**Robot vacuum and mop: product brief**

**Who and why**
- Households with hard floors, short carpets and pets want daily dust and hair gone without doing it themselves. One machine should vacuum and wipe in the same run.

**Goals**
- 60,000 a year.
- Rated 28 W at 10.8 V; 100 minutes per charge.
- At least 0.2 m/s and 1,400 Pa of suction.
- At least 0.25 l of dust and 0.15 l of water, together up to 0.25 kg.
- Sweeps at least 30 mm beyond its body, into corners.
- Crosses door sills of 10 mm.
- Exhaust air filtered for allergy sufferers.

**Size and mass**
- Passes under furniture 85 mm off the floor.
- At most 350 mm across with the mop fitted, soft sweeping parts excepted.
- At most 2.5 kg empty.

**Must fit**
- Our dock: 19 V, 0.6 A; two sprung contacts 77 mm apart, 49 mm behind the robot's front, working 5 to 12 mm above the floor. Recharged within 6 hours.
- Our infrared remote control and dock beacon.

**Use and environment**
- Indoors, 10 to 35 °C, with hair, grit and its own water.
- Four runs a week for three years.
- Must not fall down stairs, and must turn away after a light touch.
- The owner empties, fills and clears it of hair without tools, and changes the battery with a screwdriver.

**Standards**
- IEC 60335-2-2; IEC 62133-2 for the battery.

**Making**
- We assemble in our own plant, which has presses, plastics machines, metalworking and a toolroom. Regular suppliers cover castings, turned and sintered parts, springs, rubber, textiles, electronics, motors and packaging.

## Design

**What the floor and the furniture ask**

The worst case is a full robot at a door sill. I allow 2.15 kg empty plus 0.25 kg of water and dust, so 23.5 N. A knock loads it about as much: at 0.25 m/s the robot carries 0.5 × 2.4 × 0.25² = 0.075 J, which over 3 mm of bumper travel is 25 N on average.

I make the body round and put the driven wheels on its middle line, 204 mm apart. It then turns on the spot almost within its own outline. With the wheels at the rear the nose would swing out and wedge between chair legs.

**Where the water goes**

A container lifted out of the top would need a lid in the deck, and the owner would pour water above the electronics. I let it slide out at the rear instead. Water lies at the bottom, right over the cloth, and dust lies above it. The blower stays in the chassis, so the container can be emptied and filled at the sink.

The price is weight behind the axles. I estimate the dry centre of mass 20 mm ahead of them: 21.1 N × 20 = 422 N mm. The payload sits about 100 mm behind and takes away 245. The remaining 177 N mm leaves just over 1.7 N on a front caster 100 mm ahead. That already includes a steel bar of 64 × 35 × 12 mm over the caster, 190 g, which gives 194 N mm. Without it a full robot tips back. With it, 8 mm of error in my estimate does the same, so the centre has to be measured, and hard starts tried.

**Wheels that follow the floor**

Fixed wheels would lose grip whenever the body hung on a sill, so each sits on an arm that drops 25 degrees, or 20 mm. A motor at the axle doesn't fit: between wheel housing and roller chamber there are 10 to 15 mm, and the motor is 31 long. I put it on the arm's pivot and let a row of gears reach the wheel.

Four stages of module 0.5 (27, 33, 39 and 47 teeth, each driven by 13) give 57:1. The 64 mm wheel turns at 75 rpm, which is 0.25 m/s. A current limit of 0.44 A holds it to 0.3 N m, or 9.4 N of pull per wheel. The output gear then sees 0.3 / 0.01175 = 26 N at its teeth, about 30 MPa over 5 mm of acetal, and only a third of that at the rated 0.1 N m. The motor pinion is brass, pressed on a knurled shaft. The 4 mm steel axle runs in two sintered bushes; wheel load and pull together, 14 N at 8.5 mm from the inner bush, bend it to about 20 MPa.

A spring and the arm's own weight press each tyre down with about 5.2 N, less than the 8.4 N it carries when empty, so the arm rests on its upper stop. With an empty robot, the drive's own reaction lifts the body off that stop above about 0.14 N m. That stays open: a softer spring or a lower pivot has to be worked out before release.

**Picking up**

Two side brushes on bought gearmotors sweep a radius of 71 mm and feed the mouth. Hair winds round them, and with a screw in each the owner would need a tool to clear it, so they snap on. A square on the drive turns the brush, and a 4.4 mm head below it stretches a 3.8 mm hole in the soft TPU by 16% on its way through. A firm pull frees the brush. The roller carries bristles for hard floors and soft blades for carpet. Its 8 W motor drives it at about 1,080 rpm through 6.6:1 spur gears. That gear case is nylon, because a motor working against hair heats it; the slower wheel drives have ABS cases. Two steel wires across the mouth keep cables out of the roller.

Air passes the mouth, a flap, the dust room, mesh, foam and a HEPA filter, then the blower. The blower is brushless, since it turns at 19,400 rpm. One that needs 12 V for its 1,600 Pa would slow down with the pack: at 10.8 V, 1,600 × 0.9² leaves 1,300 Pa, short of the target even before leaks, and at 9 V, 1,600 × 0.75² leaves 900. I take one wound to reach 1,600 Pa on 9 V, and its driver holds it to that speed on a fuller pack. It takes 15 W at any charge, which the robot's 28 W already include. Foam gaskets 4 mm thick seal the container's two ports of 487 mm², squeezed by a quarter or more. The eight exhaust slots add up to 410 mm², so they throttle a little.

Drip wicks would be simpler for the water, but they go on wetting the floor under a parked robot. A small pump feeds four silicone nozzles and stops with the robot.

**Power**

The voltage fixes three cells in series. At 2.6 Ah they hold 28 Wh, so full power lasts one hour. A hundred minutes needs 47 Wh, or six cells and a second well. Until the buyer answers the question below I keep three, and let the controller slow the blower on hard floors.

With all motors at their limits the robot draws 4.6 A, or 4.9 A when the pack is down to 9 V, through a 5 A fuse, a 6 A side switch and 7 A plugs. That leaves the fuse 2%, so its time curve at 35 °C must be checked against the longest stall, or a slower type chosen. The charger gives the pack up to 12.55 V × 0.67 A = 8.4 W from the dock's 11.4 W. The charging pads stand on low platforms, 8.6 mm above the floor.

**Not falling, not pushing**

Three infrared sensors look down. The front one is 37 mm ahead of the caster's axle, which is 0.15 s at full speed. The bumper is a floating half ring; two sprung levers behind it swing their flags out of light barriers when it is pressed. Infrared sensors in the bumper slow the robot before contact and follow walls, and two receivers serve dock and remote.

**Making it**

At 60,000 a year nearly every housing is injection moulded in ABS, with main walls of 2.5 mm and 0.7 degrees of draft. One chassis carries the drives, the air path and the cliff sensors, so one mould places them. Where hooks need steel through a window, the shut faces lean 3 degrees, which saves slides. Tank, ducts and bumper are closed by ultrasonic welding. Two sizes of thread-forming screw do most of the rest.

Wheel modules, roller drive and container are built aside. The chassis takes pads, sensors and caster, then brush drives, roller drive and air path, then the wheels. Levers, weight and main board follow, then bumper and container. The top shell goes on last but for the battery and its hatch, the roller, its guard and the side brushes. Its three leads hang in loops, so it can stand 100 mm off while they are plugged in; seven screws close it. The wheel leads have slack at the arm's pivot. The pack has 100 mm of lead in a bay beside it, so it can be taken out of its well and then unplugged.

**Check against the brief**

The open tests, the wheel arms' spring or pivot and the buyer's answer on run time hold up the release. The model that follows has three cells and no second well.

- Height: met, 73.5 mm under 85.
- Across: met, 307 mm from front to rear, or 312 with the cloth, of 350 allowed.
- Mass: 2.15 kg by estimate; to be weighed.
- Power and voltage: met, 2.6 A × 10.8 V = 28 W.
- 100 minutes: missed at full power, which lasts 60. It needs a mean of 16.8 W. If the blower alone saves the difference it falls to about 4 W and, by the fan laws, some 650 Pa. Will the buyer take that on hard floors, or rather have six cells, which need a second well, for which room must first be found, and, at today's current, 5.2 / 0.67 = 7.8 hours of charging instead of 6?
- Speed: met at 10.8 V, 0.25 m/s; at most 0.21 when the pack is down to 9 V, to be tested under load.
- Suction: to be tested. The blower is rated 1,600 Pa down to 9 V, and 1,600 − 1,400 leaves 200 Pa for leaks, filters and exhaust slots.
- Dust and water: met, about 0.35 and 0.17 l to the brim, for 0.25 and 0.15.
- Sweeping reach: met, about 40 mm past the bumper, for 30.
- 10 mm sill: to be tested, and my main doubt. A full wheel needs 10.9 N × 0.032 × sin 47° = 0.25 of its 0.3 N m, but the edge asks for a friction of 1.06, so the tread blocks must hook on. The 25 mm caster is worse. Dry, it carries 4.2 N; its fork's rounded cup, 7.5 mm above the floor, first has to slide up 2.5 mm, and the roller then still needs 4.2 × 2.3 = 10 N of push, a large part of what the tyres grip. The caster needs a larger roller or a ramp that lifts it the full 10 mm, and the wheels a larger diameter if the tread doesn't hook on.
- Filtered exhaust: HEPA filter fitted; leakage past it to be tested.
- Dock: contacts met, by pads of 21 × 17 mm centred 76.6 mm apart and 49 mm behind the front, 8.6 mm up. Charging takes 2.6 / 0.67 = 3.9 hours plus the final taper; to be tested.
- Remote and beacon: receivers fitted; range to be tested.
- Stairs and light touch: to be tested.
- Three years, about 1,000 hours: to be tested, above all on the brushed motors, the acetal gears and the pack, which is charged over 620 times.
- 10 to 35 °C, grit and its own water: to be tested, with an eye to the roller motor's heat and leaks near the pump's contacts.
- Emptying, filling and clearing the roller of hair without tools: met, by latches. Side brushes and the caster's roller snap out without a tool; the pull this takes isn't shown and has to be measured, like the brushes' hold on carpet. Battery: met, two screws.
- Standards: to be tested.
- 60,000 a year: moulding and assembly times are still to be worked out.

design.py (build123d, millimetres) builds the pieces and their assembly, and ends with product, the parts list, where each made piece names the folder of its shop programs. Its other words: bodies: what moves as one, the first standing still; joins: how the copies of a body hold; joints: a tree, each at 0 in the pose drawn; stops: copies that meet at the end of a range; couples: gears, screws, belts and cables; followers: pushed along until they touch; rolls: how it runs on the floor; springs: their two ends; cables: drawn only; order: each copy with the way it comes from, and how far; show: about six seconds of the product at work; along: threaded on before the wire is fixed; beside: lies by the product; yearly: how many are made in a year; spec: the ratings, loads, sizes and flows of such a product; drives: what moves each axis; tools: tool points with their payload. Part 1 of 4:

FILE: design.py
"""It stands on its wheels, nose toward -y; left and right are as seen from ahead."""
import math
from functools import cache

from build123d import *


# Body
RADIUS, HEIGHT, WALL, THIN, DRAFT, GAP = 151.5, 73.5, 2.5, 1.5, 0.7, 0.2
COVE, FOOT_COVE, THIN_COVE, TIGHT_COVE = 1.2, 1, 0.8, 0.6  # radii in inside corners: of main walls, at feet and floors, of thin walls, beside a close fit
LEAN = 3  # of faces along which a mould's halves shut on each other
LEDGE = WALL + THIN  # behind hatch and covers
FLOOR = 10  # ground clearance
SEAM, DECK, LID_R = 30, 69, 142  # chassis's rim, underside of the deck, top lid
REAR_BEVEL_R, REAR_BEVEL_Y, REAR_SLOPE = 126.5, -2.5, 0.6
FRONT_BEVEL_R, FRONT_SLOPE, FLANGE_R, FLANGE_Z = 127.5, 1.13, 145, 21.3
RAMP_Y, RAMP_SLOPE = -84, 0.21
SHOULDER = (129, 0.3), (160, 12.4)  # line on which the rear wall begins
COLUMNS = [(-58, -115), (58, -115), (-139.5, 17), (139.5, 17), (-116, 67), (116, 67), (-12.5, -3.5)]
COLUMN_TOP, SHELL_GATE = 58, (0, 10)
BUTTON, BUTTON_BOARD_Z, BUTTON_PITCH, BUTTON_PLUG, KEY_TRAVEL, KEY_PLAY = (0, -32), 60, 32, (-7, 4), 0.25, 0.3
PANEL_X, PANEL_Y, PANEL_Z, SWITCH_Y, JACK_Y = -133, 42.5, 49, 36.5, 50.5
SIDES = (-1, 1)
VENTS, VENT_WIDTH = [28.4 + 5.3 * k for k in range(8)], 4  # 410 mm2 in all, across the exhaust duct's mouth
DIRECTOR = 0.8, 0.45  # energy director of the ultrasonic welds as moulded: foot, height

# Thread-forming screws: diameter, length, head, head height, pilot hole, clearance hole, boss
SMALL = dict(d=2.2, length=6.5, head=4.2, high=1.83, pilot=1.75, clear=2.6, boss=5.2)
LARGE = dict(d=2.9, length=9.5, head=5.5, high=2.41, pilot=2.3, clear=3.4, boss=6.2)
SEAT = 1.4  # plastic under a sunk head
GATE_ROOM = 0.6  # a seam is this wide beside the stub of a cover's gate

# Battery
HATCH = [(-64.7, -29.3, 4), (-64.7, -67.5, 3), (-41.5, -85.5, 4), (34, -85.5, 4), (34, -29.3, 4)]
HATCH_SCREWS, HATCH_TABS = [(-41, -79, 11.9), (26.5, -79, 11.9)], (-57, 28.5)
PACK, CELL_D, PACK_LENGTH, WELL_TOP = (-10, -53.3), 18.4, 68, 49.5
PACK_LEAD, LEAD_BAY, PACK_SOCKET, BATTERY_PAD = (-50, -39.3), 13, (10, 4.6), (50, 8, 3)
RATING_LABEL, SERIAL_LABEL, FILM = (-15.5, -57, 65, 34), (-12, -18, 40.5, 20), 0.2

# Drive wheels
WHEEL_X, WHEEL_D, TYRE_WIDTH, TREAD_BLOCKS = 102, 64, 15.4, 36
WHEEL_OPENING = 91.3, 111.6, 129, -41.5, 18, 33.7  # x: inside, tyre, arm; y: front, arm's end, tyre's end
COVER = [(66.3, -25.7, 8), (66.3, -70, 8), (110, -70), (114, -66), (150, -66), (150, -41.5), (91.3, -41.5, 1.5), (91.3, -25.7)]
COVER_SCREWS = [(82, -64.5, 16.8), (73.5, -32, 11.9), (128.8, -54.5, 21.9)]
PIVOT_Y, PIVOT_Z, ARM_X, ARM_R, DROP = -49, 37, 110.5, 14.5, 25
POCKET_TOP, HORN, SPRING_END = 52.2, 24.5, 11
MODULE, PINION, SHIFT, BACKLASH = 0.5, 13, 0.25, 0.05
WHEEL_SHAFT_D, WHEEL_KNURL_D, ROLLER_SHAFT_D = 2, 2.08, 2.3  # the 370 motor's shaft and the crests of its knurl, the 385 motor's plain shaft
PINION_FACE, WHEEL_PINION_BORE, ROLLER_PINION_BORE = 4, WHEEL_SHAFT_D, ROLLER_SHAFT_D - 0.02  # reamed
WHEEL_TEETH = (27, 33, 39, 47)  # 57.2 : 1
WHEEL_SHAFTS = [sum(PINION + z for z in WHEEL_TEETH[:k]) * MODULE / 2 for k in range(5)]
ARM = WHEEL_SHAFTS[-1]
ARM_TILT = math.degrees(math.asin((PIVOT_Z - WHEEL_D / 2) / ARM))
AXLE_Y = PIVOT_Y + ARM * math.cos(math.radians(ARM_TILT))
CASE_FLOOR, CASE_SPLIT, CASE_ROOF, CASE_DEPTH = 1.6, 10.3, 12.9, 14.5
GEAR_Z, GEAR_LENGTH, GEAR_FACE, PIN_D, PIN_Z = 2.1, 10.3, 3.5, 2, 0.6
LID_PAD, LID_SEAT = GEAR_Z + GEAR_LENGTH + 0.15, CASE_SPLIT + 2
ARM_SCREWS, MOTOR_PITCH = [(-9, 0), (39, 13), (39, -13)], 17
AXLE_D, AXLE_LENGTH, BUSH_D, BUSH_LENGTH = 4, 31.5, 7, 4
AXLE_END_D, AXLE_END, AXLE_CONE = 3.7, 9.5, 0.6  # the wheel's end is stepped down, so that its knurl passes through the bush
LIFT_SWITCH, LIFT_FINGER, LIFT_PEGS = (108.8, PIVOT_Y + 0.4), 3.6, 6.5

# Caster, charging pads, cliff sensors
CASTER_Y, CASTER_WELL, CASTER_TOP, TRAIL, CASTER_D, CASTER_WIDTH = -108.2, 47, 33, 8, 25, 22.6
PAD, PAD_SIZE, PAD_Z, PAD_SHEET, PAD_TAB = (38.3, -106.3), (21, 17), 9, 0.4, (4.2, 6)
PLATFORM = [(15, -94.7), (15, -110), (26.3, -119), (15, -141), (55, -141), (53, -118.5), (53, -94.7, 6)]
CLIFFS = [(0, -137.7, 0), (-113, -82.4, -59), (113, -82.4, 59)]
CLIFF_SIZE, CLIFF_Z, CLIFF_TOP = (26, 8.4), 17.5, 31
CLIFF_PANE, CLIFF_NOTCH, CLIFF_SEAM = 1.2, 8, 0.2  # window: thickness of the pane, gap in its rim, depth of its seam

# Nose weight. The container hangs behind the axles; with tank and bin full this keeps 1.7 N on the caster
WEIGHT, WEIGHT_SIZE, WEIGHT_Z, WEIGHT_SCREWS = (0, -103.5), (64, 35, 12), CASTER_TOP + WALL, [(-22.5, -92), (22.5, -92)]

# Side brushes
BRUSH, DISH_R, DISH_DEPTH, BRUSH_WELL, BRUSH_WELL_TOP = (86.5, -89.3), 38.5, 5, 27, 19
BRUSH_ARM, BRUSH_SWEEP, BRUSH_DROOP, BRUSH_Z = 30, 71, 11, 10.3
BRUSH_SEAT, BRUSH_DRIVE_Z, BRUSH_DRIVE_TURN, BRUSH_EAR = 9.2, 24, 30, (8, 17, 30)

# Roller and guard
ROLLER_X, ROLLER_Y, ROLLER_Z, CORE_D, CORE_LENGTH = 1.3, 27.5, 19, 16, 131
TUFT_PITCH, TUFT_TWIST, ROLLER_TURN, WIRE_X = 4.8, 90, 30, 24
CHAMBER = -71.5, 76.5, 20.3  # ends and half width
GUARD, MOUTH = (-77, 86.3, 4.7, 61.2), (-71.2, 73.6, 8.4, 43.5)
GUARD_Z, STRIP_Z, WIRE_D, WIRE_ENDS, CAP_X = 4, 7, 1.2, (6.8, 49), 75
WIRE_Z, WIRE_TIPS = STRIP_Z + WIRE_D / 2, [(ROLLER_X + s * WIRE_X, y) for s in SIDES for y in WIRE_ENDS]
WIRE_LEG, WIRE_BEND, WIRE_TOE, WIRE_TOE_Z = 3.9, 1.5, 5, 3.5
GUARD_TABS, GUARD_LATCHES, CATCH_Z, FINGER, PADDLE, FINGER_SLOT = (-49, 61), (-41.5, 44), 23, 9, 13, 26.6
STRIP_SCREWS = [(ROLLER_X + x, 53.5) for x in (-62.5, -22.5, 22.5, 62.5)]
STRIP_END = 56.7
MOP_SLOTS = [(-86, 54.5), (88.5, 54.5)]
DRIVE_X, DRIVE_RISE, IDLER_TEETH, ROLLER_TEETH = -74.3, 40, 39, 34  # 6.6 : 1
DRIVE_SHAFTS = [sum((ROLLER_TEETH + IDLER_TEETH, IDLER_TEETH + PINION, WHEEL_TEETH[1] + PINION)[:k]) * MODULE / 2 for k in range(4)]
DRIVE_PIN, JOURNAL_Z, JOURNAL_PIN_Z = 13, 8.5, 4.8
DRIVE_EARS = [(-69.5, -24, 28), (-69.5, 24, 48.5)]

# Air path
THROAT_X, THROAT_Y, THROAT_Z, PORT, PORT_Y = 1, 40, 43, (46, 10.6), 58.9
INLET_Z, OUTLET_X, OUTLET_Z = 50, -59, 57
THROAT_SCREWS, DUCT_SCREWS, EXHAUST_SCREW = [(-29, 39.5), (31, 45)], [(-43, 17), (31, 36)], (48, 42)
BLOWER, BLOWER_Z, BLOWER_HIGH, BLOWER_EARS, BLOWER_EAR_Z = (38, 0), 42, 14.2, [(70, -26.5), (3, -22)], 35
DUCT_Z, DUCT_TOP, FOAM, PORT_FOAM = 57.6, 66, 2, 4
EXHAUST_TOP = BLOWER_Z + BLOWER_HIGH + 0.2

# Container
BAY = [(102.6, 61.5, 1.5), (105.7, 98.5, 3), (125, 110), (125, 170)]
BIN = [(107, 61.4, 4), (110, 90.5, 3), (125, 99.5), (125, 170)]
BIN_TOP, BIN_WALL, BIN_LID, LATCH_Y, LATCH_TRAVEL, FILLER = 64.6, 2.3, 2, 144, 2.5, (72, 98)
BIN_FLOOR, BIN_RIM, BAY_TOP = SEAM + BIN_WALL, BIN_TOP - 1, BIN_TOP + BIN_LID + 0.3
LID_FOAM, STRAP, LATCH_Z, FILLER_D, PLUG_HEAD = 1.5, 10.5, 53, 11.4, 13.6
BARB_Z, BARB_X = 42, (9, 11.4)  # of the latch's legs
FILTER_X, FILTER_Y, FILTER_SIZE = -67, 69, (73, BIN_RIM - BIN_FLOOR - 0.1)
HEPA_DEPTH, PLEATS, FILTER_FOAM, FOAM_ROOM, MESH, SCREEN = 16, 28, 6, 4.5, 0.25, 2.5
FILTER_BACK = FILTER_Y + HEPA_DEPTH + FOAM_ROOM + MESH + SCREEN + 0.8
TUBE_D, SPIGOT_D, SPIGOT, SPIGOT_PITCH = 3, 2.4, 5, 7  # silicone tube 2 x 3, stretched 20% on each spigot
PUMP_ROOM, GROMMET_SIZE, STRAINER = (25, 82, 83.2), (12.4, 7), (-14, 69.5)
MANIFOLD_Y, MANIFOLD_PITCH = 102, 8
NOZZLES = [(-90.3, 75.3), (-34.7, 115.8), (34.7, 115.8), (90.3, 75.3)]
TANK_SCREW, MAGNET, SCOOP_TOP = (0, 118.4), (0, 137.3), 24.5
PUMP, CONTACT_X, CONTACT_PITCH, FLAP_Y, FLAP_Z = (60, 73), 68, 6, 65.25, 58.5
LID_HOOKS = [(-96, 1), (45, 1), (96, 1), (-22, -1), (22, -1)]  # x, and 1 at the front wall

MOP_SHIFT, CLOTH, HOLDER_Z = 130, 5, 3.5  # fitted, the holder squeezes the pile from 5 to 3.5 against the floor
MOP_HOOK_Y, MOP_TOE, MOP_TOE_LENGTH = MOP_SLOTS[0][1] - 5.3, FLOOR + WALL + 0.3, 2.7
HOOK_TAPES, HOOK_TAPE, TAPE_SEAT = [(-113, 62), (113, 62), (0, 76), (0, 138)], (40, 16, 1.2), 0.5

# Bumper
BUMPER_Y, BUMPER_TRAVEL, BUMPER_Z, BUMPER_TOP, BUMPER_INSIDE = -2, 3, 21, 65, 148.7
BUMPER_SCREWS = [(147.2 * math.sin(math.radians(a)), BUMPER_Y - 147.2 * math.cos(math.radians(a))) for a in (-87, -46, -10, 10, 46, 87)]
BUMPER_STOP, WINDOW_Z, RECEIVER_X, RECEIVER_Y, RECEIVER_Z = (138.7, -34), (31, 53), 9, -142, 44.5
SENSOR_TURNS, SENSOR_R, SENSOR_Z = (-78.5, -33, 33), 145.6, 38.5  # the wall sensor and two obstacle sensors
RECEIVER_PLUG, SENSOR_PLUGS = (8, 3.6), [(-11.5, 3.6), (-11.5, -3.6), (11.5, -3.6)]  # on the receiver board's back
BUMPER_LUG = -20  # forward stop
LEVER, LEVER_Z, LEVER_REACH, LEVER_SPRING, SPRING_SEAT_Y = (27, -134), 31, 33, 20, -121
BARRIER, BARRIER_Z, BARRIER_SHIFT, BARRIER_PEG, BARRIER_SCREW = (39.5, -110), 24, 9, 23.5, 17

# Main board
BOARD, BOARD_Z, BOARD_SIZE, BOARD_THICK, SMALL_BOARD, PLUG = (0, -82), 55, (140, 72), 1.6, 1.2, 4.3
BOARD_SCREWS = [(-44, -64), (16, -60), (-16, -105), (16, -105)]
POWER_SOCKETS = ("battery", "switch")
# Plugs that fit each other have the same pin-out: motors and sensors are JST PH, the 19 V inlets JST EH, lift switches and button JST GH; the pack's current runs through Micro-Fit 3.0
SERIES = {"battery": "Micro-Fit", "switch": "Micro-Fit", "jack": "EH", "dock": "EH", "button": "GH", "left lift": "GH", "right lift": "GH"}
PIN_PITCH = {"Micro-Fit": 3, "EH": 2.5, "PH": 2, "GH": 1.25}
# Sockets: name, ways, edge, place along the edge
SOCKETS = [("battery", 3, "rear", -41.5), ("switch", 2, "rear", -54.5), ("jack", 2, "rear", -64.5), ("roller", 2, "rear", -30), ("button", 5, "rear", -8),
           ("blower", 4, "rear", 51), ("pump", 2, "rear", 62), ("dock", 2, "front", -20), ("front cliff", 3, "front", -7), ("receiver", 8, "front", 12.5),
           ("left bump", 3, "front", -35), ("right bump", 3, "front", 35),
           *[(f"{side} {name}", ways, side, y) for side in ("left", "right") for name, ways, y in (("wheel", 5, -62), ("lift", 2, -73.5), ("cliff", 3, -83), ("brush", 2, -92.5))]]


# Sketches

def poly(*corners):
    """A closed outline; a third number rounds that corner."""
    with BuildSketch(mode=Mode.PRIVATE) as sketch:
        Polygon(*[c[:2] for c in corners], align=None)
        for x, y, r in (c for c in corners if len(c) > 2 and c[2]):
            fillet(sketch.vertices().sort_by_distance((x, y, 0))[0], r)
    return sketch.face()


def rect(x0, x1, y0, y1, r=0):
    return poly((x0, y0, r), (x1, y0, r), (x1, y1, r), (x0, y1, r))


def plate(w, h, x=0, y=0, r=0):
    return rect(x - w / 2, x + w / 2, y - h / 2, y + h / 2, r)


def disc(d, x=0, y=0):
    return Pos(x, y) * Face(Wire.make_circle(d / 2))


def discs(d, places):
    return [disc(d, *place[:2]) for place in places]


def link(a, b, d):
    """A bar from a to b with round ends."""
    with BuildSketch(mode=Mode.PRIVATE) as sketch:
        with Locations(Pos((a[0] + b[0]) / 2, (a[1] + b[1]) / 2) * Rot(0, 0, math.degrees(math.atan2(b[1] - a[1], b[0] - a[0])))):
            SlotCenterToCenter(math.dist(a[:2], b[:2]), d)
    return sketch.face()


def merged(*sketches, less=(), within=None):
    with BuildSketch(mode=Mode.PRIVATE) as sketch:
        add(sketches)
        if less:
            add(less, mode=Mode.SUBTRACT)
        if within:
            add(within, mode=Mode.INTERSECT)
    return sketch.face()


def grown(sketch, by):
    return merged(Face(sketch.outer_wire().offset_2d(by, kind=Kind.INTERSECTION))) if by else sketch


def symmetric(half):
    """The outline whose right half has these corners."""
    return poly(*half, *[(-c[0], *c[1:]) for c in reversed(half)])


def polar(r, degrees):
    return r * math.cos(math.radians(degrees)), r * math.sin(math.radians(degrees))


def teeth(count, shift):
    """Involute spur teeth of 20 degrees, the first on +x."""
    pitch, angle = MODULE * count / 2, math.radians(20)
    base, root, tip = pitch * math.cos(angle), pitch - (1.25 - shift) * MODULE, pitch + (1 + shift) * MODULE
    involute = lambda a: math.tan(a) - a
    thick = MODULE * (math.pi / 2 + 2 * shift * math.tan(angle)) - BACKLASH
    half = lambda r: math.degrees(thick / 2 / pitch + involute(angle) - involute(math.acos(min(base / r, 1))))
    radii, edges = (root, (root + tip) / 2, tip), []
    for k in range(count):
        at = 360 * k / count
        up, down = [polar(r, at - half(r)) for r in radii], [polar(r, at + half(r)) for r in reversed(radii)]
        edges += [Edge.make_three_point_arc(*up), Edge.make_line(up[2], down[0]), Edge.make_three_point_arc(*down),
                  Edge.make_line(down[2], polar(root, at + 360 / count - half(root)))]
    return Face(Wire(edges))


# Features

def block(sketch, z0, z1, draft=DRAFT):
    """The sketch extruded from z0 to z1, narrowing by the draft."""
    way = (0, 0, 1 if z1 > z0 else -1)
    body = extrude(Pos(0, 0, z0) * sketch, abs(z1 - z0), dir=way, mode=Mode.PRIVATE).solid()
    walls = [f for f in body.faces() if abs(f.normal_at().Z) < 0.01]
    return body.draft(walls, Plane((0, 0, z0), z_dir=way), draft) if draft else body


def turned(*profile, x=0, y=0):
    """A profile of (radius, z) corners revolved about an upright axis."""
    return Pos(x, y) * revolve(Plane.XZ * poly(*profile), Axis.Z, mode=Mode.PRIVATE).solid()


def along_x(sketch, x0, x1, draft=0):
    """A sketch in (y, z) extruded along x."""
    return Plane.YZ.location * block(sketch, x0, x1, draft)


def along_y(sketch, y0, y1, draft=0):
    """A sketch in (x, z) extruded along y."""
    return Plane.XZ.location * block(sketch, -y0, -y1, draft)


def vault(x0, x1, y0, y1, top, r, draft=DRAFT):
    """A drafted pocket from the floor whose roof is rounded about x."""
    body = block(rect(x0, x1, y0, y1), FLOOR - 4, top, draft)
    return body.fillet(r, body.edges().group_by(Axis.Z)[-1].filter_by(Axis.X))


def corners(body, inside=True):
    """Its sharp inside edges, or its sharp outside ones."""
    sides = {}
    for face in body.faces():
        for edge in face.edges():
            sides.setdefault(edge, []).append((face.normal_at(edge @ 0.5), edge % 0.5))
    turn = lambda normal, along, other, _: normal.cross(along).dot(other) * (1 if inside else -1)
    return ShapeList(edge for edge, pair in sides.items() if len(pair) == 2 and turn(*pair[0], *pair[1]) > 0.6)


def at_height(z):
    return lambda edge: all(abs((edge @ k).Z - z) < 0.01 for k in (0, 0.5, 1))


def upright(least):
    """Picks the upright edges that are longer than this."""
    return lambda edge: edge.length > least and abs((edge % 0.5).Z) > 0.9


def between(x0, x1, y0, y1, z0=-100, z1=100):
    """Picks the edges in a box, and in its mirror image."""
    return lambda edge: all(x0 <= abs(p.X) <= x1 and y0 <= p.Y <= y1 and z0 <= p.Z <= z1 for p in (edge @ 0, edge @ 0.5, edge @ 1))


def round_foot(*bodies):
    """Picks the edges that lie on one of these bodies."""
    boxes = [body.bounding_box(optimal=False).add(0.1) for body in bodies]
    near = lambda p, box: all(a <= b <= c for a, b, c in zip(box.min, p, box.max))
    return lambda edge: any(near(edge @ 0.5, box) and body.distance_to(edge @ 0.5) < 0.01 for body, box in zip(bodies, boxes))


def softened(body, r, *but):
    """A room or a housing with its edges rounded, but for those at these heights."""
    return body.fillet(r, [edge for edge in corners(body, inside=False) if not any(at_height(z)(edge) for z in but)])


def tub(sketch, mouth, end, r):
    """A drafted block with round corners, which is square at its mouth only."""
    return softened(block(sketch, mouth, end), r, mouth)


def coved(body, r):
    """The body with all its inside corners rounded."""
    return body.fillet(r, corners(body))


def common(a, b):
    return Part(a.intersect(b).solids())


def both(*shapes):
    return [*shapes, *[shape.mirror(Plane.YZ) for shape in shapes]]


def mirrored(part, about):
    with BuildPart() as other:
        add(part)
        mirror(about=about, mode=Mode.REPLACE)
    return other.part


def twins(*places):
    return [(s * place[0], *place[1:]) for s in SIDES for place in places]


def pad(sketches, z0, z1, draft=DRAFT, mode=Mode.ADD):
    add([block(s, z0, z1, draft) for s in (sketches if isinstance(sketches, list) else [sketches])], mode=mode)


def pocket(sketches, z0, z1, draft=DRAFT):
    pad(sketches, z0, z1, draft, Mode.SUBTRACT)


def holes(d, places, z0, z1):
    pocket(discs(d, places), z0, z1, 0)


def cut(*tools):
    add(tools, mode=Mode.SUBTRACT)


def trim(tool):
    add(tool, mode=Mode.INTERSECT)


def boss(screw, x, y, top, foot):
    return block(disc(screw["boss"], x, y), top, foot, -DRAFT)


def pilot(screw, x, y, mouth, end):
    return block(disc(screw["pilot"] + 0.1, x, y), mouth, end)


def seat(d, x, y, mouth, end, grip):
    """A bore for a press fit: a tapered lead-in from its mouth, parallel over the grip."""
    start = end + math.copysign(grip, mouth - end)
    return turned((0, mouth), (d / 2 + 0.2, mouth), (d / 2, start), (d / 2, end), (0, end), x=x, y=y)


def director(outline, z):
    """A ridge round an outline, which the ultrasonic weld melts."""
    foot, high = DIRECTOR
    return block(grown(outline, foot / 2), z, z + high, 35).cut(block(grown(outline, -foot / 2), z, z + high, -35))


def before_welding(*ridges):
    """As moulded, the weld face on top carries its ridges, and lies lower by the film that they melt into."""
    land = faces().group_by(Axis.Z)[-1]
    film, top = sum(ridge.volume for ridge in ridges) / sum(face.area for face in land), land[0].center().Z
    pocket(plate(400, 400), top - film, top + 1, 0)
    add([Pos(0, 0, -film) * ridge for ridge in ridges])


def cove(part, r, *where):
    """Rounds the part's sharp inside corners, where all of these hold."""
    fillet([edge for edge in corners(part.solid()) if all(test(edge) for test in where)], r)


def at(x, y, turn=0):
    return Pos(x, y) * Rot(0, 0, turn)


# Skin of the underside

def rear_cone(inset):
    lift, z = inset * math.hypot(1, REAR_SLOPE), FLOOR + inset
    start = REAR_BEVEL_R - (lift - inset) / REAR_SLOPE
    return turned((0, z), (start, z), (start + 50, z + 50 * REAR_SLOPE), (start + 50, 80), (0, 80), y=REAR_BEVEL_Y)


def ahead(back=0):
    """The plan ahead of the rear wall's ends."""
    (x0, y0), (x1, y1) = SHOULDER
    return symmetric([(x1, -170), (x1, y1 + back), (x0, y0 + back)])


def shoulder():
    """The room ahead of the rear wall's ends, drafted both ways from the bumper's flange."""
    return block(ahead(), FLANGE_Z + WALL / 2, 90, -LEAN).fuse(block(ahead(), FLANGE_Z + WALL / 2, 0, -DRAFT))


@cache
def hull(inset):
    """All that lies above the underside, or above a skin so far inside it."""
    z = FLOOR + inset
    with BuildPart(mode=Mode.PRIVATE) as rear:
        add(rear_cone(inset))
        trim(Rot(0, 0, -90) * (block(disc(2 * (RADIUS - inset)), 5, 80, 0) if inset else block(disc(2 * RADIUS + 0.5), 5, 80)))
        cut(block(ahead(inset + 0.1), 0, 90) if inset else shoulder())
    with BuildPart(mode=Mode.PRIVATE) as body:
        # Bevel, nose ramp, pad platforms and the flange for the bumper
        start = FRONT_BEVEL_R - inset * (math.hypot(1, FRONT_SLOPE) - 1) / FRONT_SLOPE
        add(turned((0, z), (start, z), (start + 12, z + 12 * FRONT_SLOPE), (0, z + 12 * FRONT_SLOPE)))
        cut(along_x(poly((RAMP_Y + 10, z - 10 * RAMP_SLOPE), (RAMP_Y - 70, z + 70 * RAMP_SLOPE), (RAMP_Y - 70, 0)), -150, 150))
        slope = along_x(poly((-90, PAD_Z + inset), (-118.5 + 0.3 * inset, PAD_Z + inset), (-141 + 0.3 * inset, 24 + inset), (-90, 24 + inset)), 0, 60)
        if inset < LEDGE:
            reach = turned((0, 5), (129.5 - inset, 5), (142.4 - inset, 26), (0, 26))
            add(both(common(common(block(grown(poly(*PLATFORM), -inset), 22.5 + inset, 5, 1.5), slope), reach)))
        pad(disc(2 * (FLANGE_R + inset)), FLANGE_Z + inset, 80, 0)
        # Dishes round the side brushes
        round_r, top = 18, FLOOR + DISH_DEPTH
        flat = DISH_R - math.sqrt(2 * round_r * DISH_DEPTH - DISH_DEPTH ** 2)
        dish = turned((0, -10), (flat + round_r + inset, -10), (flat + round_r + inset, top + inset, round_r + inset), (0, top + inset), x=BRUSH[0], y=BRUSH[1])
        cut(dish, Pos(-2 * BRUSH[0], 0) * dish)
        trim(shoulder().fuse(block(plate(2 * (WHEEL_OPENING[2] + WALL + 0.3), 12), 0, 90, -DRAFT)) if inset else shoulder())
        add(rear.part)
    return body.part.solid()


def panel(outline, inner, outer):
    """The part of the underside within an outline, between two skins."""
    return common(block(outline, 0, 40, 0), hull(outer)).cut(hull(inner))


def cover_outline(more=0):
    return merged(grown(poly(*COVER), more), within=disc(2 * FLANGE_R + (2 if 0 < more < 1 else -0.2 if more else 0)))


def cliff_outlines(more):
    w, h = CLIFF_SIZE
    return [at(*place) * plate(w + 2 * more, h + 2 * more, r=1.3 + more) for place in CLIFFS]


def brush_drive_place(side):
    return at(side * BRUSH[0], BRUSH[1], 180 + BRUSH_DRIVE_TURN if side > 0 else -BRUSH_DRIVE_TURN)


BRUSH_EARS = [tuple((brush_drive_place(s) * Pos(BRUSH_EAR[0], k * BRUSH_EAR[1])).position)[:2] for s in SIDES for k in SIDES]
HORN_X = ARM_X + CASE_SPLIT - 2
ROOF = POCKET_TOP + WALL


def wheel_pocket(more):
    """Room for the right tyre, gear arm and motor, or the housing round them."""
    x0, x1, x2, y0, y1, y2 = WHEEL_OPENING
    arm = poly((x0 + 3, PIVOT_Y - 16), (126, PIVOT_Y - 16), (126, PIVOT_Y + 5), (x2, PIVOT_Y + 5), (x2, y1, 2), (x1 - 3, y1), (x1 - 3, PIVOT_Y + 13.7),
               (68.5, PIVOT_Y + 13.7, 3), (68.5, PIVOT_Y - 13.3, 3), (x0 + 3, PIVOT_Y - 13.3))
    tyre = softened(vault(x0 - more, x1 + more, y0 - more, y2 + more, WHEEL_D + 1.3 + more, 30 + more), COVE + more, FLOOR - 4)
    room = tyre.fuse(tub(grown(arm, more), FLOOR - 4, POCKET_TOP + more, max(COVE, more)))
    return coved(room, COVE) if more else room


def roller_chamber(more):
    """Room for the roller, its bearing cap and the air's way up, or the housing round them."""
    x0, x1, half = CHAMBER
    return [softened(vault(x0 - more, x1 + more, ROLLER_Y - half - more, ROLLER_Y + half + more, 2 * ROLLER_Z + 1.2 + more, 19.5 + more), COVE + more, FLOOR - 4),
            tub(rect(x1 - 3 - more, 86 + 2 * more, ROLLER_Y - 6.4 - more, ROLLER_Y + 6.4 + more), FLOOR - 4, ROLLER_Z + 6.1 + more, TIGHT_COVE + more),
            block(plate(PORT[0] + 2 * more, 14 + 2 * more, THROAT_X, THROAT_Y, COVE + more / 2), ROLLER_Z - 4, THROAT_Z + (0 if more else 1))]


def drive_notch():
    """Way for the roller's drive end through the chamber's wall."""
    return vault(DRIVE_X - 0.7, CHAMBER[0] + 2, ROLLER_Y - 6.1, ROLLER_Y + 6.1, ROLLER_Z + 5.4, 5, LEAN)


def spring_post_taper(front, top):
    """The right spring's post and the window under its barb narrow upward as one."""
    return block(rect(HORN_X - 1.9, HORN_X + 1.9, front, SPRING_END + 5.2), POCKET_TOP - 0.5, top, LEAN)


def wire_rooms(d):
    """Round the ends of the guard's wires: the toes in front, the legs behind."""
    return [link((x, y), (x + WIRE_TOE, y), d) if y == WIRE_ENDS[0] else disc(d, x, y) for x, y in WIRE_TIPS]


def tab_windows():
    return [plate(8.6, 6.4, x, HATCH[0][1] - 3) for x in HATCH_TABS]

# Chassis and covers

def make_chassis():
    low, pack_end, (front, back) = FLOOR - 1, PACK[0] - PACK_LENGTH / 2, [PACK[1] + k * (CELL_D + 0.6) for k in SIDES]
    left, right = pack_end - 1 - LEAD_BAY, pack_end + PACK_LENGTH + 1
    well = poly((left, front, 6), (right, front, 2), (right, back, 2), (left, back, 2))
    sunk = HATCH_SCREWS + twins(*COVER_SCREWS[:2])
    on_floor = [(*place, BLOWER_EAR_Z, FLOOR + 3) for place in BLOWER_EARS] + [(*DRIVE_EARS[0], FLOOR + 3)] + [(*place, WEIGHT_Z, FLOOR + 6) for place in WEIGHT_SCREWS]
    on_chamber = [(*DRIVE_EARS[1], 40.5), *[(*p, DUCT_Z, 40.5) for p in DUCT_SCREWS]]
    bosses = ([boss(LARGE, x, y, top, low) for x, y, top, _ in on_floor + on_chamber] + [boss(SMALL, *p, THROAT_Z, low) for p in THROAT_SCREWS] + [boss(SMALL, *EXHAUST_SCREW, BLOWER_Z, low)]
              + [boss(SMALL, *p, BRUSH_EAR[2], low) for p in BRUSH_EARS] + [boss(SMALL, x, y + BARRIER_SCREW, BARRIER_Z, low) for x, y in twins(BARRIER)])
    tied = [post for post in bosses if any(post.is_inside((*p, SEAM)) for p in (*WEIGHT_SCREWS, DUCT_SCREWS[1]))]  # they stand against the caster's well and the air's riser
    with BuildPart(mode=Mode.PRIVATE) as fittings:
        # Cliff sensor towers and tied bosses
        add(tied)
        pad(cliff_outlines(1.7), CLIFF_Z - 2, CLIFF_TOP)
        pad(both(rect(112.5, 119.5, -71, -66.5)), CLIFF_TOP, low, -DRAFT)  # webs from wheel housings to cliff towers
        # Floor ribs and guard catches
        pad([rect(-64, 66, -14.7, -13.3), *both(rect(35.3, 36.7, -26, 6.5), rect(77.3, 78.7, -34, -13.5))], FLOOR + 7, low, -DRAFT)
        pad([plate(FINGER + 2, 1.8, x, 57.5) for x in GUARD_LATCHES], CATCH_Z, low, -DRAFT)
        pad(wire_rooms(6), low, FLOOR + 4)
        add(both(block(rect(125, 131.6, PIVOT_Y - 5.2, PIVOT_Y + 5.2), low, PIVOT_Z + 5.2)))  # round the arms' trunnions
        add([block(disc(11.2, x, y), low, z + SEAT + 1.8) for x, y, z in sunk] + [boss(SMALL, x, y, z + 9, low) for x, y, z in HATCH_SCREWS + twins(*COVER_SCREWS)])
        pad(both(rect(138.5, 142.3, BUMPER_LUG - 4, BUMPER_LUG - 0.04)), FLANGE_Z + WALL + 3, low, -DRAFT)  # forward stops of the bumper
        # Lever posts, spring seats and pegs of the light barriers
        pad(discs(7, twins(LEVER)), LEVER_Z - 3.1, low, -DRAFT)
        pad(discs(4, twins((BARRIER[0], BARRIER[1] + BARRIER_PEG))), BARRIER_Z, low, -DRAFT)
        x, y = LEVER[0] + LEVER_SPRING, SPRING_SEAT_Y
        pad(both(rect(x - 4.4, x + 4.4, y - 3, y + 1.5)), LEVER_Z + 3.5, low, -DRAFT)
        trim(hull(WALL / 2))
    with BuildPart() as chassis:
        def stand(bodies, r, *where):
            """Stands these on the floor, with a radius round their feet."""
            add([common(body, hull(WALL / 2)) for body in bodies])
            cove(chassis.part, r, *where, round_foot(*bodies))

        # Floor, with ledges behind hatch and wheel covers
        add(common(hull(0), block(plate(400, 400), 0, SEAM, 0)).cut(hull(WALL)))
        fillet(chassis.edges().filter_by(at_height(FLOOR + WALL)).sort_by(SortBy.LENGTH)[-1], 4)  # where the rear bevel begins
        stand([block(grown(symmetric([BAY[0], (*BAY[1][:2], 2 * WALL), *BAY[2:]]), WALL), low, SEAM)], COVE, lambda edge: edge.length > 6)  # wall of the container's bay
        pocket(rect(-56, 58, 56, 64), FLOOR + WALL, SEAM + 1, -DRAFT)
        add([panel(grown(poly(*HATCH), 2), LEDGE, WALL / 2), *both(panel(cover_outline(2), LEDGE, WALL / 2))])
        # Housings, wells, columns and screw bosses
        chamber, cap_housing, riser = roller_chamber(WALL)
        stand(both(wheel_pocket(WALL)), FOOT_COVE, between(0, 131.5, -70, 40, 0, 19.1), lambda edge: edge.length > 6)
        stand([chamber.fuse(riser), tub(grown(well, WALL), low, WELL_TOP + WALL, COVE + WALL), tub(disc(CASTER_WELL + 3.6, 0, CASTER_Y), low, CASTER_TOP + WALL, COVE + THIN),
               *[tub(disc(BRUSH_WELL + 2 * WALL, *p), low, BRUSH_WELL_TOP + WALL, COVE) for p in twins(BRUSH)]], COVE)
        stand([cap_housing], THIN_COVE)
        stand([block(at(*p, 90) * disc(11.4), low, COLUMN_TOP) for p in COLUMNS], FOOT_COVE)
        stand([*[post for post in bosses if post not in tied], block(link((120, 42.7), (120, 54.3), 1.4), BLOWER_Z, low, -DRAFT)], THIN_COVE)  # and the exhaust's rest
        add(fittings.part)
        cut(*[block(outline, 0, 40, 0).cut(hull(WALL + 0.02)) for outline in (grown(poly(*HATCH), GAP), *both(cover_outline(GAP)))])
        pocket([plate(2 * GATE_ROOM, 7, *place) for place in [(HATCH[-1][0], -57.5), *twins((COVER[0][0], -46))]], low, FLOOR + WALL + 0.02, 0)
        pad([plate(3, 1.4, x + k * 8.5, 58) for x in GUARD_LATCHES for k in SIDES], FLOOR + 1, FLOOR - 1, 0)  # lugs in the slots of the guard's latches
        # Wedge over the roller's gear, guard rings of the side brushes, cliff sensor towers
        add(along_x(poly((6, FLOOR + 0.3), (28, FLOOR - 2.9), (31, FLOOR - 2.9), (44, FLOOR + 0.3)), -WHEEL_OPENING[0], GUARD[0] - GAP))
        pad(discs(BRUSH_WELL + 2.8, twins(BRUSH)), FLANGE_Z + 0.1, FLOOR + DISH_DEPTH - 0.6)
        pad(cliff_outlines(1.4), FLANGE_Z + WALL / 2 + 0.2, CLIFF_Z)
        # Rooms that open downward
        cut(*both(wheel_pocket(0)), *roller_chamber(0), drive_notch(), *both(vault(124, 129.6, PIVOT_Y - 3.55, PIVOT_Y + 3.55, PIVOT_Z + 3.15, 3.1)))
        cut(tub(well, low, WELL_TOP, COVE), tub(disc(CASTER_WELL, 0, CASTER_Y), low - 1, CASTER_TOP, COVE), *[tub(disc(BRUSH_WELL, *p), low, BRUSH_WELL_TOP, COVE) for p in twins(BRUSH)])
        pocket(discs(7.6, COLUMNS), low, COLUMN_TOP - WALL)
        pocket(symmetric(BAY), low, SEAM + 1, -DRAFT)
        pocket(cliff_outlines(0), CLIFF_Z - 1, CLIFF_TOP + 1)
        pocket([at(*place) * plate(CLIFF_SIZE[0] - 0.4 + 2 * GATE_ROOM, 3) for place in CLIFFS], CLIFF_Z - 1, CLIFF_Z + 1.6)  # room for the stub of a window's gate, at either end
        # Seat of the roller's drive case, trough for its gear
        pocket(rect(DRIVE_X - CASE_DEPTH - 0.02, DRIVE_X + 0.1, ROLLER_Y - 12.5, ROLLER_Y + 10.5), FLOOR + WALL, FLOOR + WALL + 2, 0)
        cut(along_x(disc(19.6, ROLLER_Y, ROLLER_Z), -88.6, -80))
        # Saddles and upper stops of the wheel arms, dividers of the cliff sensors
        front, back = PIVOT_Y - 16.5, PIVOT_Y + 15.2
        saddle = merged(poly((front, PIVOT_Z + 1), (back, PIVOT_Z + 1), (back, POCKET_TOP + 4.3), (back - 3.2, POCKET_TOP + 1), (front, POCKET_TOP + 1)), less=[disc(28.8, PIVOT_Y, PIVOT_Z)])
        add(both(*[common(along_x(saddle, 90, 115), block(rect(x - 1.2, x + 1.2, -70, -30), POCKET_TOP + 5, PIVOT_Z)) for x in (99.5, 108.9)]))
        stops = both(block(rect(112, 129.5, AXLE_Y - 1, AXLE_Y + 1), POCKET_TOP + 1, WHEEL_D / 2 + ARM_R + 0.2))
        add(stops)
        pad([at(*place) * plate(1.6, CLIFF_SIZE[1] + 1) for place in CLIFFS], CLIFF_TOP - SMALL_BOARD, CLIFF_Z + CLIFF_PANE + 0.1)
        # Caster socket, board bosses and rests, spring posts, pegs
        feet = [WELL_TOP + 1 if y > BOARD[1] else CASTER_TOP + 1 for _, y in BOARD_SCREWS]
        posts = [block(disc(8.6, 0, CASTER_Y), CASTER_TOP + 1, CASTER_TOP + 11), *[boss(SMALL, *p, BOARD_Z, foot) for p, foot in zip(BOARD_SCREWS, feet)]]
        add(posts)
        cove(chassis.part, THIN_COVE, round_foot(*posts, *stops), lambda edge: edge.length > 10 and (edge @ 0.5).Z > WEIGHT_Z - 1)
        pad(discs(4.4, BOARD_SCREWS[:2]), WELL_TOP + 0.5, WELL_TOP - 1.5, 0)  # they keep the screws' tips from the pack
        pad(rect(pack_end - 2.5, pack_end - 0.3, front - 1, PACK[1] - 5), WELL_TOP + 0.5, FLOOR + 6)  # parts the pack from the bay for its lead
        pad(both(rect(67.8, 70, -56, -50)), ROOF - 1, BOARD_Z)
        y_hook, z_hook = SPRING_END + 3, PIVOT_Z + HORN + 1
        post = poly((SPRING_END - 0.15, ROOF - 1), (y_hook, ROOF - 1), (y_hook, z_hook), (y_hook + 1.5, z_hook), (y_hook + 1.45, z_hook + 2.5), (SPRING_END, z_hook + 2.5))
        add(both(common(along_x(post, HORN_X - 3, HORN_X + 3), spring_post_taper(0, DECK))))
        pad(both(rect(HORN_X - 2.8, HORN_X + 2.8, SPRING_END - 0.1, y_hook - 0.05)), ROOF - 1, z_hook - 3.2)
        pad(discs(1.85, twins(*[(LIFT_SWITCH[0] + k * LIFT_PEGS / 2, LIFT_SWITCH[1] + 1.5) for k in SIDES])), ROOF - 1, ROOF + 3, 0)
        pad(discs(4.8, twins(LEVER)), LEVER_Z - 4, LEVER_Z + 3.2, 0)
        pad(discs(2, twins((BARRIER[0], BARRIER[1] + BARRIER_PEG))), BARRIER_Z - 1, BARRIER_Z + 2, 0)
        pocket(both(rect(x - 2.7, x + 2.7, y - 4, y)), LEVER_Z - 2.6, LEVER_Z + 4, -DRAFT)
        # Openings: bumper bosses and stops, horn slots, leads, tabs, latches, mop hooks
        horn_end = PIVOT_Y + 3 / math.cos(math.radians(DROP)) + (ROOF - PIVOT_Z) * math.tan(math.radians(DROP))
        pocket([disc(11, x, y + BUMPER_TRAVEL - 2.7) for x, y in BUMPER_SCREWS] + both(rect(BUMPER_STOP[0] - 0.45, 150, BUMPER_STOP[1] - 0.4, BUMPER_STOP[1] + 4.4 + BUMPER_TRAVEL)),
               FLANGE_Z - 1, FLANGE_Z + 3, 0)
        pocket(both(rect(HORN_X - 2.6, HORN_X + 2.6, PIVOT_Y - 3.6, horn_end), rect(ARM_X - 0.35, HORN_X + 2.6, PIVOT_Y - 15.2, PIVOT_Y - 2.8), plate(5.5, 13, 75, PIVOT_Y, 1)), POCKET_TOP - 0.5, ROOF + 1, 0)
        cut(*both(common(spring_post_taper(0, ROOF + 1), block(rect(0, 150, y_hook, 30), 0, DECK, 0))))
        pocket(wire_rooms(3), low, FLOOR + 2.2, 0)
        pocket(plate(PACK_SOCKET[0] + 0.3, PACK_SOCKET[1] + 0.3, *PACK_LEAD, 0.5), WELL_TOP - 1, WELL_TOP + 3, 0)
        pocket([plate(FINGER + 3.2, 4.6, x, 60.7) for x in GUARD_LATCHES], CATCH_Z, low - 1)
        holes(6.1, STRIP_SCREWS, low, FLOOR + 4)
        pocket([rect(x - 7, x + 7, -0.5, 4.7) for x in GUARD_TABS]
               + [plate(4.2, 11, *p) for p in MOP_SLOTS] + both(*[plate(1.1, 4.4, PAD[0] + k * (PAD_SIZE[0] / 2 + 0.6), PAD[1]) for k in SIDES]), low - 1, FLOOR + WALL + 0.01, 0)
        pocket(tab_windows(), low, FLOOR + LEDGE + 3, 0)
        pocket(plate(12.1, 8, CONTACT_X, 60), SEAM + 1, SEAM - 5)
        # Screw holes and bores
        bores = [(LARGE["clear"], COLUMNS, COLUMN_TOP - 3, COLUMN_TOP + 1), (AXLE_D + 0.2, [(0, CASTER_Y)], CASTER_TOP - 1, CASTER_TOP + 12), (10, twins(BRUSH), BRUSH_WELL_TOP - 1, BRUSH_DRIVE_Z)]
        cut(*[block(bore, z0, z1, 0) for d, places, z0, z1 in bores for bore in discs(d, places)], *[block(disc(8.4, x, y), low, z + SEAT, 0) for x, y, z in sunk], *[pilot(SMALL, x, y, z, z + 7.5) for x, y, z in HATCH_SCREWS + twins(*COVER_SCREWS)])
        cut(*[pilot(LARGE, *place) for place in on_floor + on_chamber], *[pilot(SMALL, *p, LEVER_Z + 4, LEVER_Z - 7) for p in twins(LEVER)],
            *[pilot(SMALL, *p, THROAT_Z, 37.3) for p in THROAT_SCREWS], pilot(SMALL, *EXHAUST_SCREW, BLOWER_Z, 35.5),
            *[pilot(SMALL, *p, BRUSH_EAR[2], 23.5) for p in BRUSH_EARS], *[pilot(SMALL, x, y + BARRIER_SCREW, BARRIER_Z, 14.5) for x, y in twins(BARRIER)],
            *[pilot(SMALL, *p, BOARD_Z, BOARD_Z - 5.7) for p in BOARD_SCREWS])
        pocket(discs(3, BOARD_SCREWS[2:]), CASTER_TOP - 0.5, BOARD_Z - 7.2)
    return chassis.part


def sunk_seats(screws):
    cut(*[block(disc(5.4, x, y), 0, z, 0) for x, y, z in screws], *[block(disc(SMALL["clear"], x, y), 0, z + 3, 0) for x, y, z in screws])


def make_battery_hatch():
    with BuildPart() as hatch:
        add(panel(poly(*HATCH), WALL, 0))
        add([block(disc(8, x, y), FLOOR + 1, z + SEAT, 0) for x, y, z in HATCH_SCREWS])
        sunk_seats(HATCH_SCREWS)
        # Tabs that hook over the chassis's ledge, ribs under the pack
        edge, top = HATCH[0][1], FLOOR + LEDGE + 0.1
        add([along_x(poly((edge - 1.8, FLOOR + 1), (edge, FLOOR + 1), (edge, top), (edge + 1.7, top), (edge + 1.7, top + 1.4), (edge - 1.6, top + 1.4)), x - 3.5, x + 3.5) for x in HATCH_TABS])
        pad([plate(1.4, 34, PACK[0] + x, PACK[1]) for x in (-24, 0, 24)], FLOOR + 1, FLOOR + WALL + 0.5, 0)
    return hatch.part


@cache
def make_wheel_cover(side=1):
    if side < 0:
        return mirrored(make_wheel_cover(1), Plane.YZ)
    with BuildPart() as cover:
        # Saddles under the arm's sleeve and trunnion
        pad([rect(98.3, 100.7, PIVOT_Y - 12, PIVOT_Y + 6.5, THIN_COVE)], FLOOR, PIVOT_Z - 7)
        pad([rect(126.2, 129.3, PIVOT_Y - 3.1, PIVOT_Y + 3.1)], FLOOR + 6, PIVOT_Z - 1.2)
        cut(along_x(disc(28.8, PIVOT_Y, PIVOT_Z), 90, 110), along_x(disc(6.3, PIVOT_Y, PIVOT_Z), 120, 135))
        add([block(disc(8, x, y), FLOOR, z + SEAT, 0) for x, y, z in COVER_SCREWS[:2]])
        trim(hull(WALL / 2))
        add(panel(cover_outline(), WALL, 0))
        cove(cover.part, THIN_COVE, between(96, 103, -70, -40))
        dropped = Vector(PIVOT_Y, PIVOT_Z) + Vector(polar(ARM, -ARM_TILT - DROP))
        arm, edge = link((PIVOT_Y, PIVOT_Z), tuple(dropped), 2 * ARM_R + 0.8), ARM_X + CASE_DEPTH - 1.3
        cut(along_x(arm, ARM_X - 0.5, edge), along_x(arm, edge, edge + 1.7, 45))  # room for the hanging arm
        sunk_seats(COVER_SCREWS)
    return cover.part


WEIGHT_HOLES = [(d, x - WEIGHT[0], y - WEIGHT[1]) for d, places in ((11, [(0, CASTER_Y)]), (8, BOARD_SCREWS[2:]), (LARGE["clear"], WEIGHT_SCREWS)) for x, y in places]


def make_nose_weight():
    # It lies on the caster's well, round the socket and two of the board's bosses
    w, h, thick = WEIGHT_SIZE
    with BuildPart() as weight:
        pad(plate(w, h), 0, thick, 0)
        for d, x, y in WEIGHT_HOLES:
            holes(d, [(x, y)], 0, thick)
    return weight.part


def make_label(w, h):
    with BuildPart() as label:
        pad(plate(w, h, r=1.5), 0, FILM, 0)
    return label.part


def make_charging_pad(folded=True):
    (w, h), (wide, high) = PAD_SIZE, PAD_TAB
    with BuildPart() as contact:
        pad(plate(w, h, r=3.5), 0, PAD_SHEET, 0)
        # Two tabs pass through the chassis and are folded over inside; a lead is soldered to one
        x, z, t = w / 2 + PAD_SHEET, PAD_SHEET + WALL, PAD_SHEET
        tip = x - (high - z - math.pi / 4 * t)
        end = [(x + t, z + t, 0.99 * t), (tip, z + t), (tip, z), (x, z)] if folded else [(x + t, high), (x, high)]
        add(both(along_y(poly((w / 2 - 1, 0), (x + t, 0, 2 * t), *end, (x, t, t), (w / 2 - 1, t)), -wide / 2, wide / 2)))
    return contact.part


def make_cliff_window():
    w, h = CLIFF_SIZE
    with BuildPart() as window:
        pad(plate(w - 0.4, h - 0.1, r=1.3), 0, 4)
        pocket([plate(w / 2 - 2.8, h - 2.4, k * w / 4, r=0.6) for k in SIDES], 4, CLIFF_PANE)
        pocket(plate(CLIFF_NOTCH, h + 1), 4, CLIFF_PANE)  # the chassis's divider comes down to the pane, and the rim leads no light round it
        pocket(plate(1, h - 1.6), 0, CLIFF_SEAM, 3)  # parts the sender's pane from the receiver's
    return window.part


# Top

def outer_wall(inset):
    r = RADIUS - 0.1 - inset
    return turned((0, SEAM - inset), (r, SEAM - inset), (r - 0.55, DECK + WALL - inset, 5.5 - inset), (0, DECK + WALL - inset))


def bin_outline(more=0, open_end=False):
    sides = grown(symmetric(BIN), more)
    return sides if open_end else merged(sides, within=disc(2 * (RADIUS + more)))


def panel_outline(more=0):
    return plate(33 + 2 * more, 27 + 2 * more, PANEL_Y, PANEL_Z, 3 + more)


def bay():
    """The container's room in the top shell."""
    return block(bin_outline(0.3, True), BAY_TOP, SEAM - 1, -DRAFT)


def make_top_shell():
    with BuildPart() as shell:
        # Walls of the container's bay and ends of the skirt
        pad(bin_outline(2.6, True), DECK + 1, SEAM + 0.3)
        pocket(rect(OUTLET_X - 28, THROAT_X + 28, 55, 64), SEAM, DECK + 2)
        pad(both(merged(ahead(WALL), less=[ahead(0.05)], within=rect(144.5, 160, -10, 20))), DECK + 1, SEAM)
        trim(outer_wall(WALL / 2))
        add(outer_wall(0).cut(outer_wall(WALL)))
        pocket(merged(ahead(), less=[disc(2 * FLANGE_R - 2)]), 0, 80, 0)
        cut(bay())
        cut(common(block(bin_outline(0.3, True), BAY_TOP - 1, DECK, 0), block(disc(2 * LATCH_Y + 4.9), 0, 80, 0)))
        cove(shell.part, COVE, between(20, 125, 50, 100), lambda edge: edge.length > 12 and at_height(DECK)(edge) or upright(12)(edge))
        cove(shell.part, THIN_COVE, between(140, 151, 9.5, 15), lambda edge: edge.length > 20)
        # Inner walls, screw bosses and ribs under the deck, seat of the button
        pad(both(merged(disc(275), less=[disc(270.6)], within=rect(25, 140, -140, -70))), DECK + 0.5, 44)  # inner wall behind the bumper
        button_screws = [(BUTTON[0] + k * BUTTON_PITCH / 2, BUTTON[1]) for k in SIDES]
        add([boss(LARGE, *p, COLUMN_TOP, DECK + 0.5) for p in COLUMNS] + [boss(SMALL, *p, BUTTON_BOARD_Z + SMALL_BOARD, DECK + 0.5) for p in button_screws])
        pad([plate(1.5, 5, *place) for place in twins(LIFT_SWITCH)], DECK + 0.5, ROOF + 6.1)  # they keep the lift switches on their pegs
        cove(shell.part, FOOT_COVE, at_height(DECK), between(0, 145, -145, 72), lambda edge: edge.length > 4)
        ribs = [plate(1.2, 75, x, 101) for x in (-40, 40)] + [plate(1.2, 52, x, 89) for x in (-80, 80)] + [plate(200, 1.2, 0, 84), plate(160, 1.2, 0, 113), plate(160, 1.2, 0, -48), *both(plate(1.2, 148, 80, -37))]
        pad(ribs, DECK + 0.5, BAY_TOP, 0)
        pad(merged(disc(280, 0, BUMPER_Y + BUMPER_TRAVEL), less=[disc(273.6)], within=rect(-70, 70, -145, -100)), DECK + 0.5, DECK - 2.3, 0)  # upper stop of the bumper
        cut(*[pilot(LARGE, *p, COLUMN_TOP, DECK) for p in COLUMNS], *[pilot(SMALL, *p, BUTTON_BOARD_Z, DECK) for p in button_screws])
        holes(22.1, [BUTTON], DECK - 3, DECK + 3)
        pocket(disc(26, *BUTTON), DECK - 3, DECK, 0)
        holes(9, [(0, 0)], DECK + WALL, DECK + WALL - 0.5)  # room for the lid's gate
        # Exhaust vents on the right, window for the switch panel on the left
        cut(*[along_x(rect(y - VENT_WIDTH / 2, y + VENT_WIDTH / 2, BLOWER_Z + THIN, EXHAUST_TOP, 0.6), 128, 155) for y in VENTS], along_x(panel_outline(0.05), -130, -155))
    return shell.part


def make_top_lid():
    thick = HEIGHT - DECK - WALL
    with BuildPart() as lid:
        add(turned((0, 0), (LID_R, 0), (LID_R, 1), (LID_R - 1.5, thick), (0, thick)))
        holes(22.1, [BUTTON], 0, thick)
        holes(9, [SHELL_GATE], 0, 0.5)  # room for the shell's gate
    return lid.part


def make_light_guide():
    high = HEIGHT - BUTTON_BOARD_Z - SMALL_BOARD
    under = DECK - BUTTON_BOARD_Z - SMALL_BOARD
    with BuildPart() as guide:
        add(turned((9.15, high), (10.95, high), (11, under), (12.6, under), (12.6, under - 1.5), (12.5, 3), (10.9, 3), (10.8, under - 0.5), (9.25, under - 0.5)))
    return guide.part


def make_button():
    high = HEIGHT - BUTTON_BOARD_Z - SMALL_BOARD
    under = DECK - BUTTON_BOARD_Z - SMALL_BOARD - 0.5 - KEY_PLAY
    with BuildPart() as button:
        add(turned((0, high), (8.9, high, 0.6), (9, under), (10.4, under), (10.4, under - 1.2), (7.5, under - 1.2), (7.4, high - 1.6), (1.6, high - 1.6), (1.5, 5), (0, 5)))
    return button.part


PANEL_PLACE = Plane((PANEL_X, PANEL_Y, PANEL_Z), (0, -1, 0), (-1, 0, 0)).location


def make_switch_panel():
    with BuildPart() as cup:
        pad(plate(33, 27, r=3), -THIN, 20)
        pocket(plate(29.6, 23.4, r=1.5), 0, 21, -DRAFT)
        trim(PANEL_PLACE.inverse() * outer_wall(0))
        pocket([plate(12.7, 19, PANEL_Y - SWITCH_Y), disc(8.1, PANEL_Y - JACK_Y)], -2, 1, 0)
    return cup.part


# Bumper

def bumper_ring(*profile):
    """A profile revolved round the bumper's centre, and ended square to the rear wall's line."""
    return common(turned(*profile, y=BUMPER_Y), block(ahead(-8), BUMPER_Z - 4, 80))


BUMPER_PARTING = FLANGE_Z + WALL + 0.2
BUMPER_LEAN = 0.45


SENSORS = [at(0, BUMPER_Y, turn) * Pos(0, -SENSOR_R) for turn in SENSOR_TURNS]


def bumper_room():
    """All that lies within the bumper's wall."""
    return turned((0, BUMPER_PARTING), (BUMPER_INSIDE, BUMPER_PARTING), (BUMPER_INSIDE + BUMPER_LEAN, BUMPER_TOP), (0, BUMPER_TOP), y=BUMPER_Y)


def sensor_openings():
    """One for each lamp and one for each phototransistor: along x for the wall sensor, along y for the others."""
    (_, y), *ahead_of = [polar((BUMPER_INSIDE + RADIUS) / 2, turn - 90) for turn in SENSOR_TURNS]
    side = [along_x(plate(7, 7, BUMPER_Y + y + k * 6.4, SENSOR_Z, 1.5), -135, -160) for k in SIDES]
    front = [along_y(plate(7, 7, x + k * 5.4, SENSOR_Z, 1.5), -110, -160) for x, _ in ahead_of for k in SIDES]
    return [opening.cut(bumper_room()) for opening in side + front]


def make_bumper(welded=True):
    length, high, _ = SMALL_BOARDS["Cliff board"]
    with BuildPart() as bumper:
        # Screw bosses, ledges that ride on the chassis's flange, slotted ribs for the receiver board
        pad(discs(5.6, BUMPER_SCREWS), BUMPER_PARTING, BUMPER_Z + 8)
        pad(discs(5.6, BUMPER_SCREWS), BUMPER_Z, BUMPER_PARTING, 0)
        pad(both(rect(139.5, 150, BUMPER_LUG, BUMPER_LUG + 6), rect(72, 76, -135, -121)), BUMPER_PARTING, BUMPER_PARTING + 2.5, 0)
        pad(both(rect(17.2, 20.6, -152, RECEIVER_Y + 3)), BUMPER_PARTING + 2, WINDOW_Z[1] - 2)
        pocket(plate(38.2, SMALL_BOARD + 0.15, 0, RECEIVER_Y - SMALL_BOARD / 2), RECEIVER_Z - 8, WINDOW_Z[1], -DRAFT)
        # Slotted ribs for the sensor boards
        ribs = [*both(rect(length / 2 - 0.85, length / 2 + 1.7, -6, SMALL_BOARD + 1.4)), rect(-0.75, 0.75, -6, -0.15)]
        pad([place * rib for place in SENSORS for rib in ribs], BUMPER_PARTING + 2, SENSOR_Z + 4.5)
        pocket([place * plate(length + 0.2, SMALL_BOARD + 0.15, 0, SMALL_BOARD / 2) for place in SENSORS], SENSOR_Z - high / 2, WINDOW_Z[1], -DRAFT)
        trim(block(disc(2 * RADIUS - 2.6, 0, BUMPER_Y), 0, 80, 0))
        add(bumper_ring((BUMPER_INSIDE, BUMPER_Z), (RADIUS - 1, BUMPER_Z), (RADIUS, BUMPER_PARTING), (RADIUS - BUMPER_LEAN, BUMPER_TOP), (BUMPER_INSIDE + BUMPER_LEAN, BUMPER_TOP), (BUMPER_INSIDE, BUMPER_PARTING)))
        on_wall = lambda edge: math.dist(tuple(edge @ 0.5)[:2], (0, BUMPER_Y)) > BUMPER_INSIDE - 0.1
        cove(bumper.part, TIGHT_COVE, upright(14), on_wall, between(0, 150, -160, BUMPER_LUG - 2))  # roots of the ribs
        cut(*[pilot(SMALL, *p, BUMPER_Z, BUMPER_Z + 6.6) for p in BUMPER_SCREWS])
        cut(*[along_y(plate(9, 8, k * RECEIVER_X, RECEIVER_Z, 2), -146, -160) for k in SIDES])  # the receivers look through here
        cut(*sensor_openings())
        if not welded:
            before_welding(common(director(disc(2 * RADIUS - 2.9, 0, BUMPER_Y), BUMPER_TOP), block(ahead(-10), BUMPER_TOP, DECK, 0)))
    return bumper.part


def make_bumper_cap():
    r, top = RADIUS - BUMPER_LEAN, DECK - 0.3
    with BuildPart() as cap:
        add(bumper_ring((r, BUMPER_TOP), (r, top, 3.4), (140, top), (140, top - 1.8), (r - 3.4, top - 1.8), (r - 3.3, BUMPER_TOP - 1.5), (r - 2, BUMPER_TOP - 1.5), (r - 2, BUMPER_TOP)))
    return cap.part


def make_bumper_window():
    """Dyed black, and clear to the infrared of the sensors and receivers behind it."""
    outside = lambda z: RADIUS - BUMPER_LEAN * (z - BUMPER_PARTING) / (BUMPER_TOP - BUMPER_PARTING)
    z0, z1 = WINDOW_Z
    with BuildPart() as window:
        add(turned((outside(z0), z0), (outside(z0) + 2, z0), (outside(z1) + 2, z1), (outside(z1), z1), y=BUMPER_Y))
        trim(block(rect(-160, 160, -160, -19.5), z0, z1))
    return window.part


def make_bumper_strip():
    low = BUMPER_Z - 3
    with BuildPart() as strip:
        add(bumper_ring((141.5, low + 0.6), (147.5, low + 0.6), (RADIUS - 1, BUMPER_Z - 1.2), (RADIUS - 1, BUMPER_Z), (141.5, BUMPER_Z)))
        add(common(turned((141.5, low), (147.5, low), (149, low + 1.2), (141.5, low + 1.2), y=BUMPER_Y), block(poly((0, 0), (-60, -150), (-60, -160), (60, -160), (60, -150)), 0, 40, 0)))  # skid
        # Notches round the cliff sensors, over the bumper's travel
        pocket([Pos(0, y) * outline for outline in cliff_outlines(1.7) for y in (0, -BUMPER_TRAVEL / 2, -BUMPER_TRAVEL)], 0, 30, 0)
        pocket(plate(38, 20, 0, CLIFFS[0][1] + 1, 9), 0, 30, 0)
        pocket([link((x, y), (x, y - BUMPER_TRAVEL), 5) for x, y, _ in twins(COVER_SCREWS[2])], 0, 30, 0)
        pad(both(rect(BUMPER_STOP[0], BUMPER_STOP[0] + 3.6, BUMPER_STOP[1], BUMPER_STOP[1] + 4)), BUMPER_Z - 1, FLANGE_Z + WALL, 0)  # side guides
        holes(4.6, BUMPER_SCREWS, 0, BUMPER_Z - SEAT)
        holes(SMALL["clear"], BUMPER_SCREWS, 0, 30)
    return strip.part

def lever_tip():
    r = BUMPER_INSIDE + BUMPER_LEAN * (LEVER_Z - BUMPER_PARTING) / (BUMPER_TOP - BUMPER_PARTING) - 2.02
    return LEVER_REACH, BUMPER_Y - math.sqrt(r ** 2 - (LEVER[0] + LEVER_REACH) ** 2) - LEVER[1]
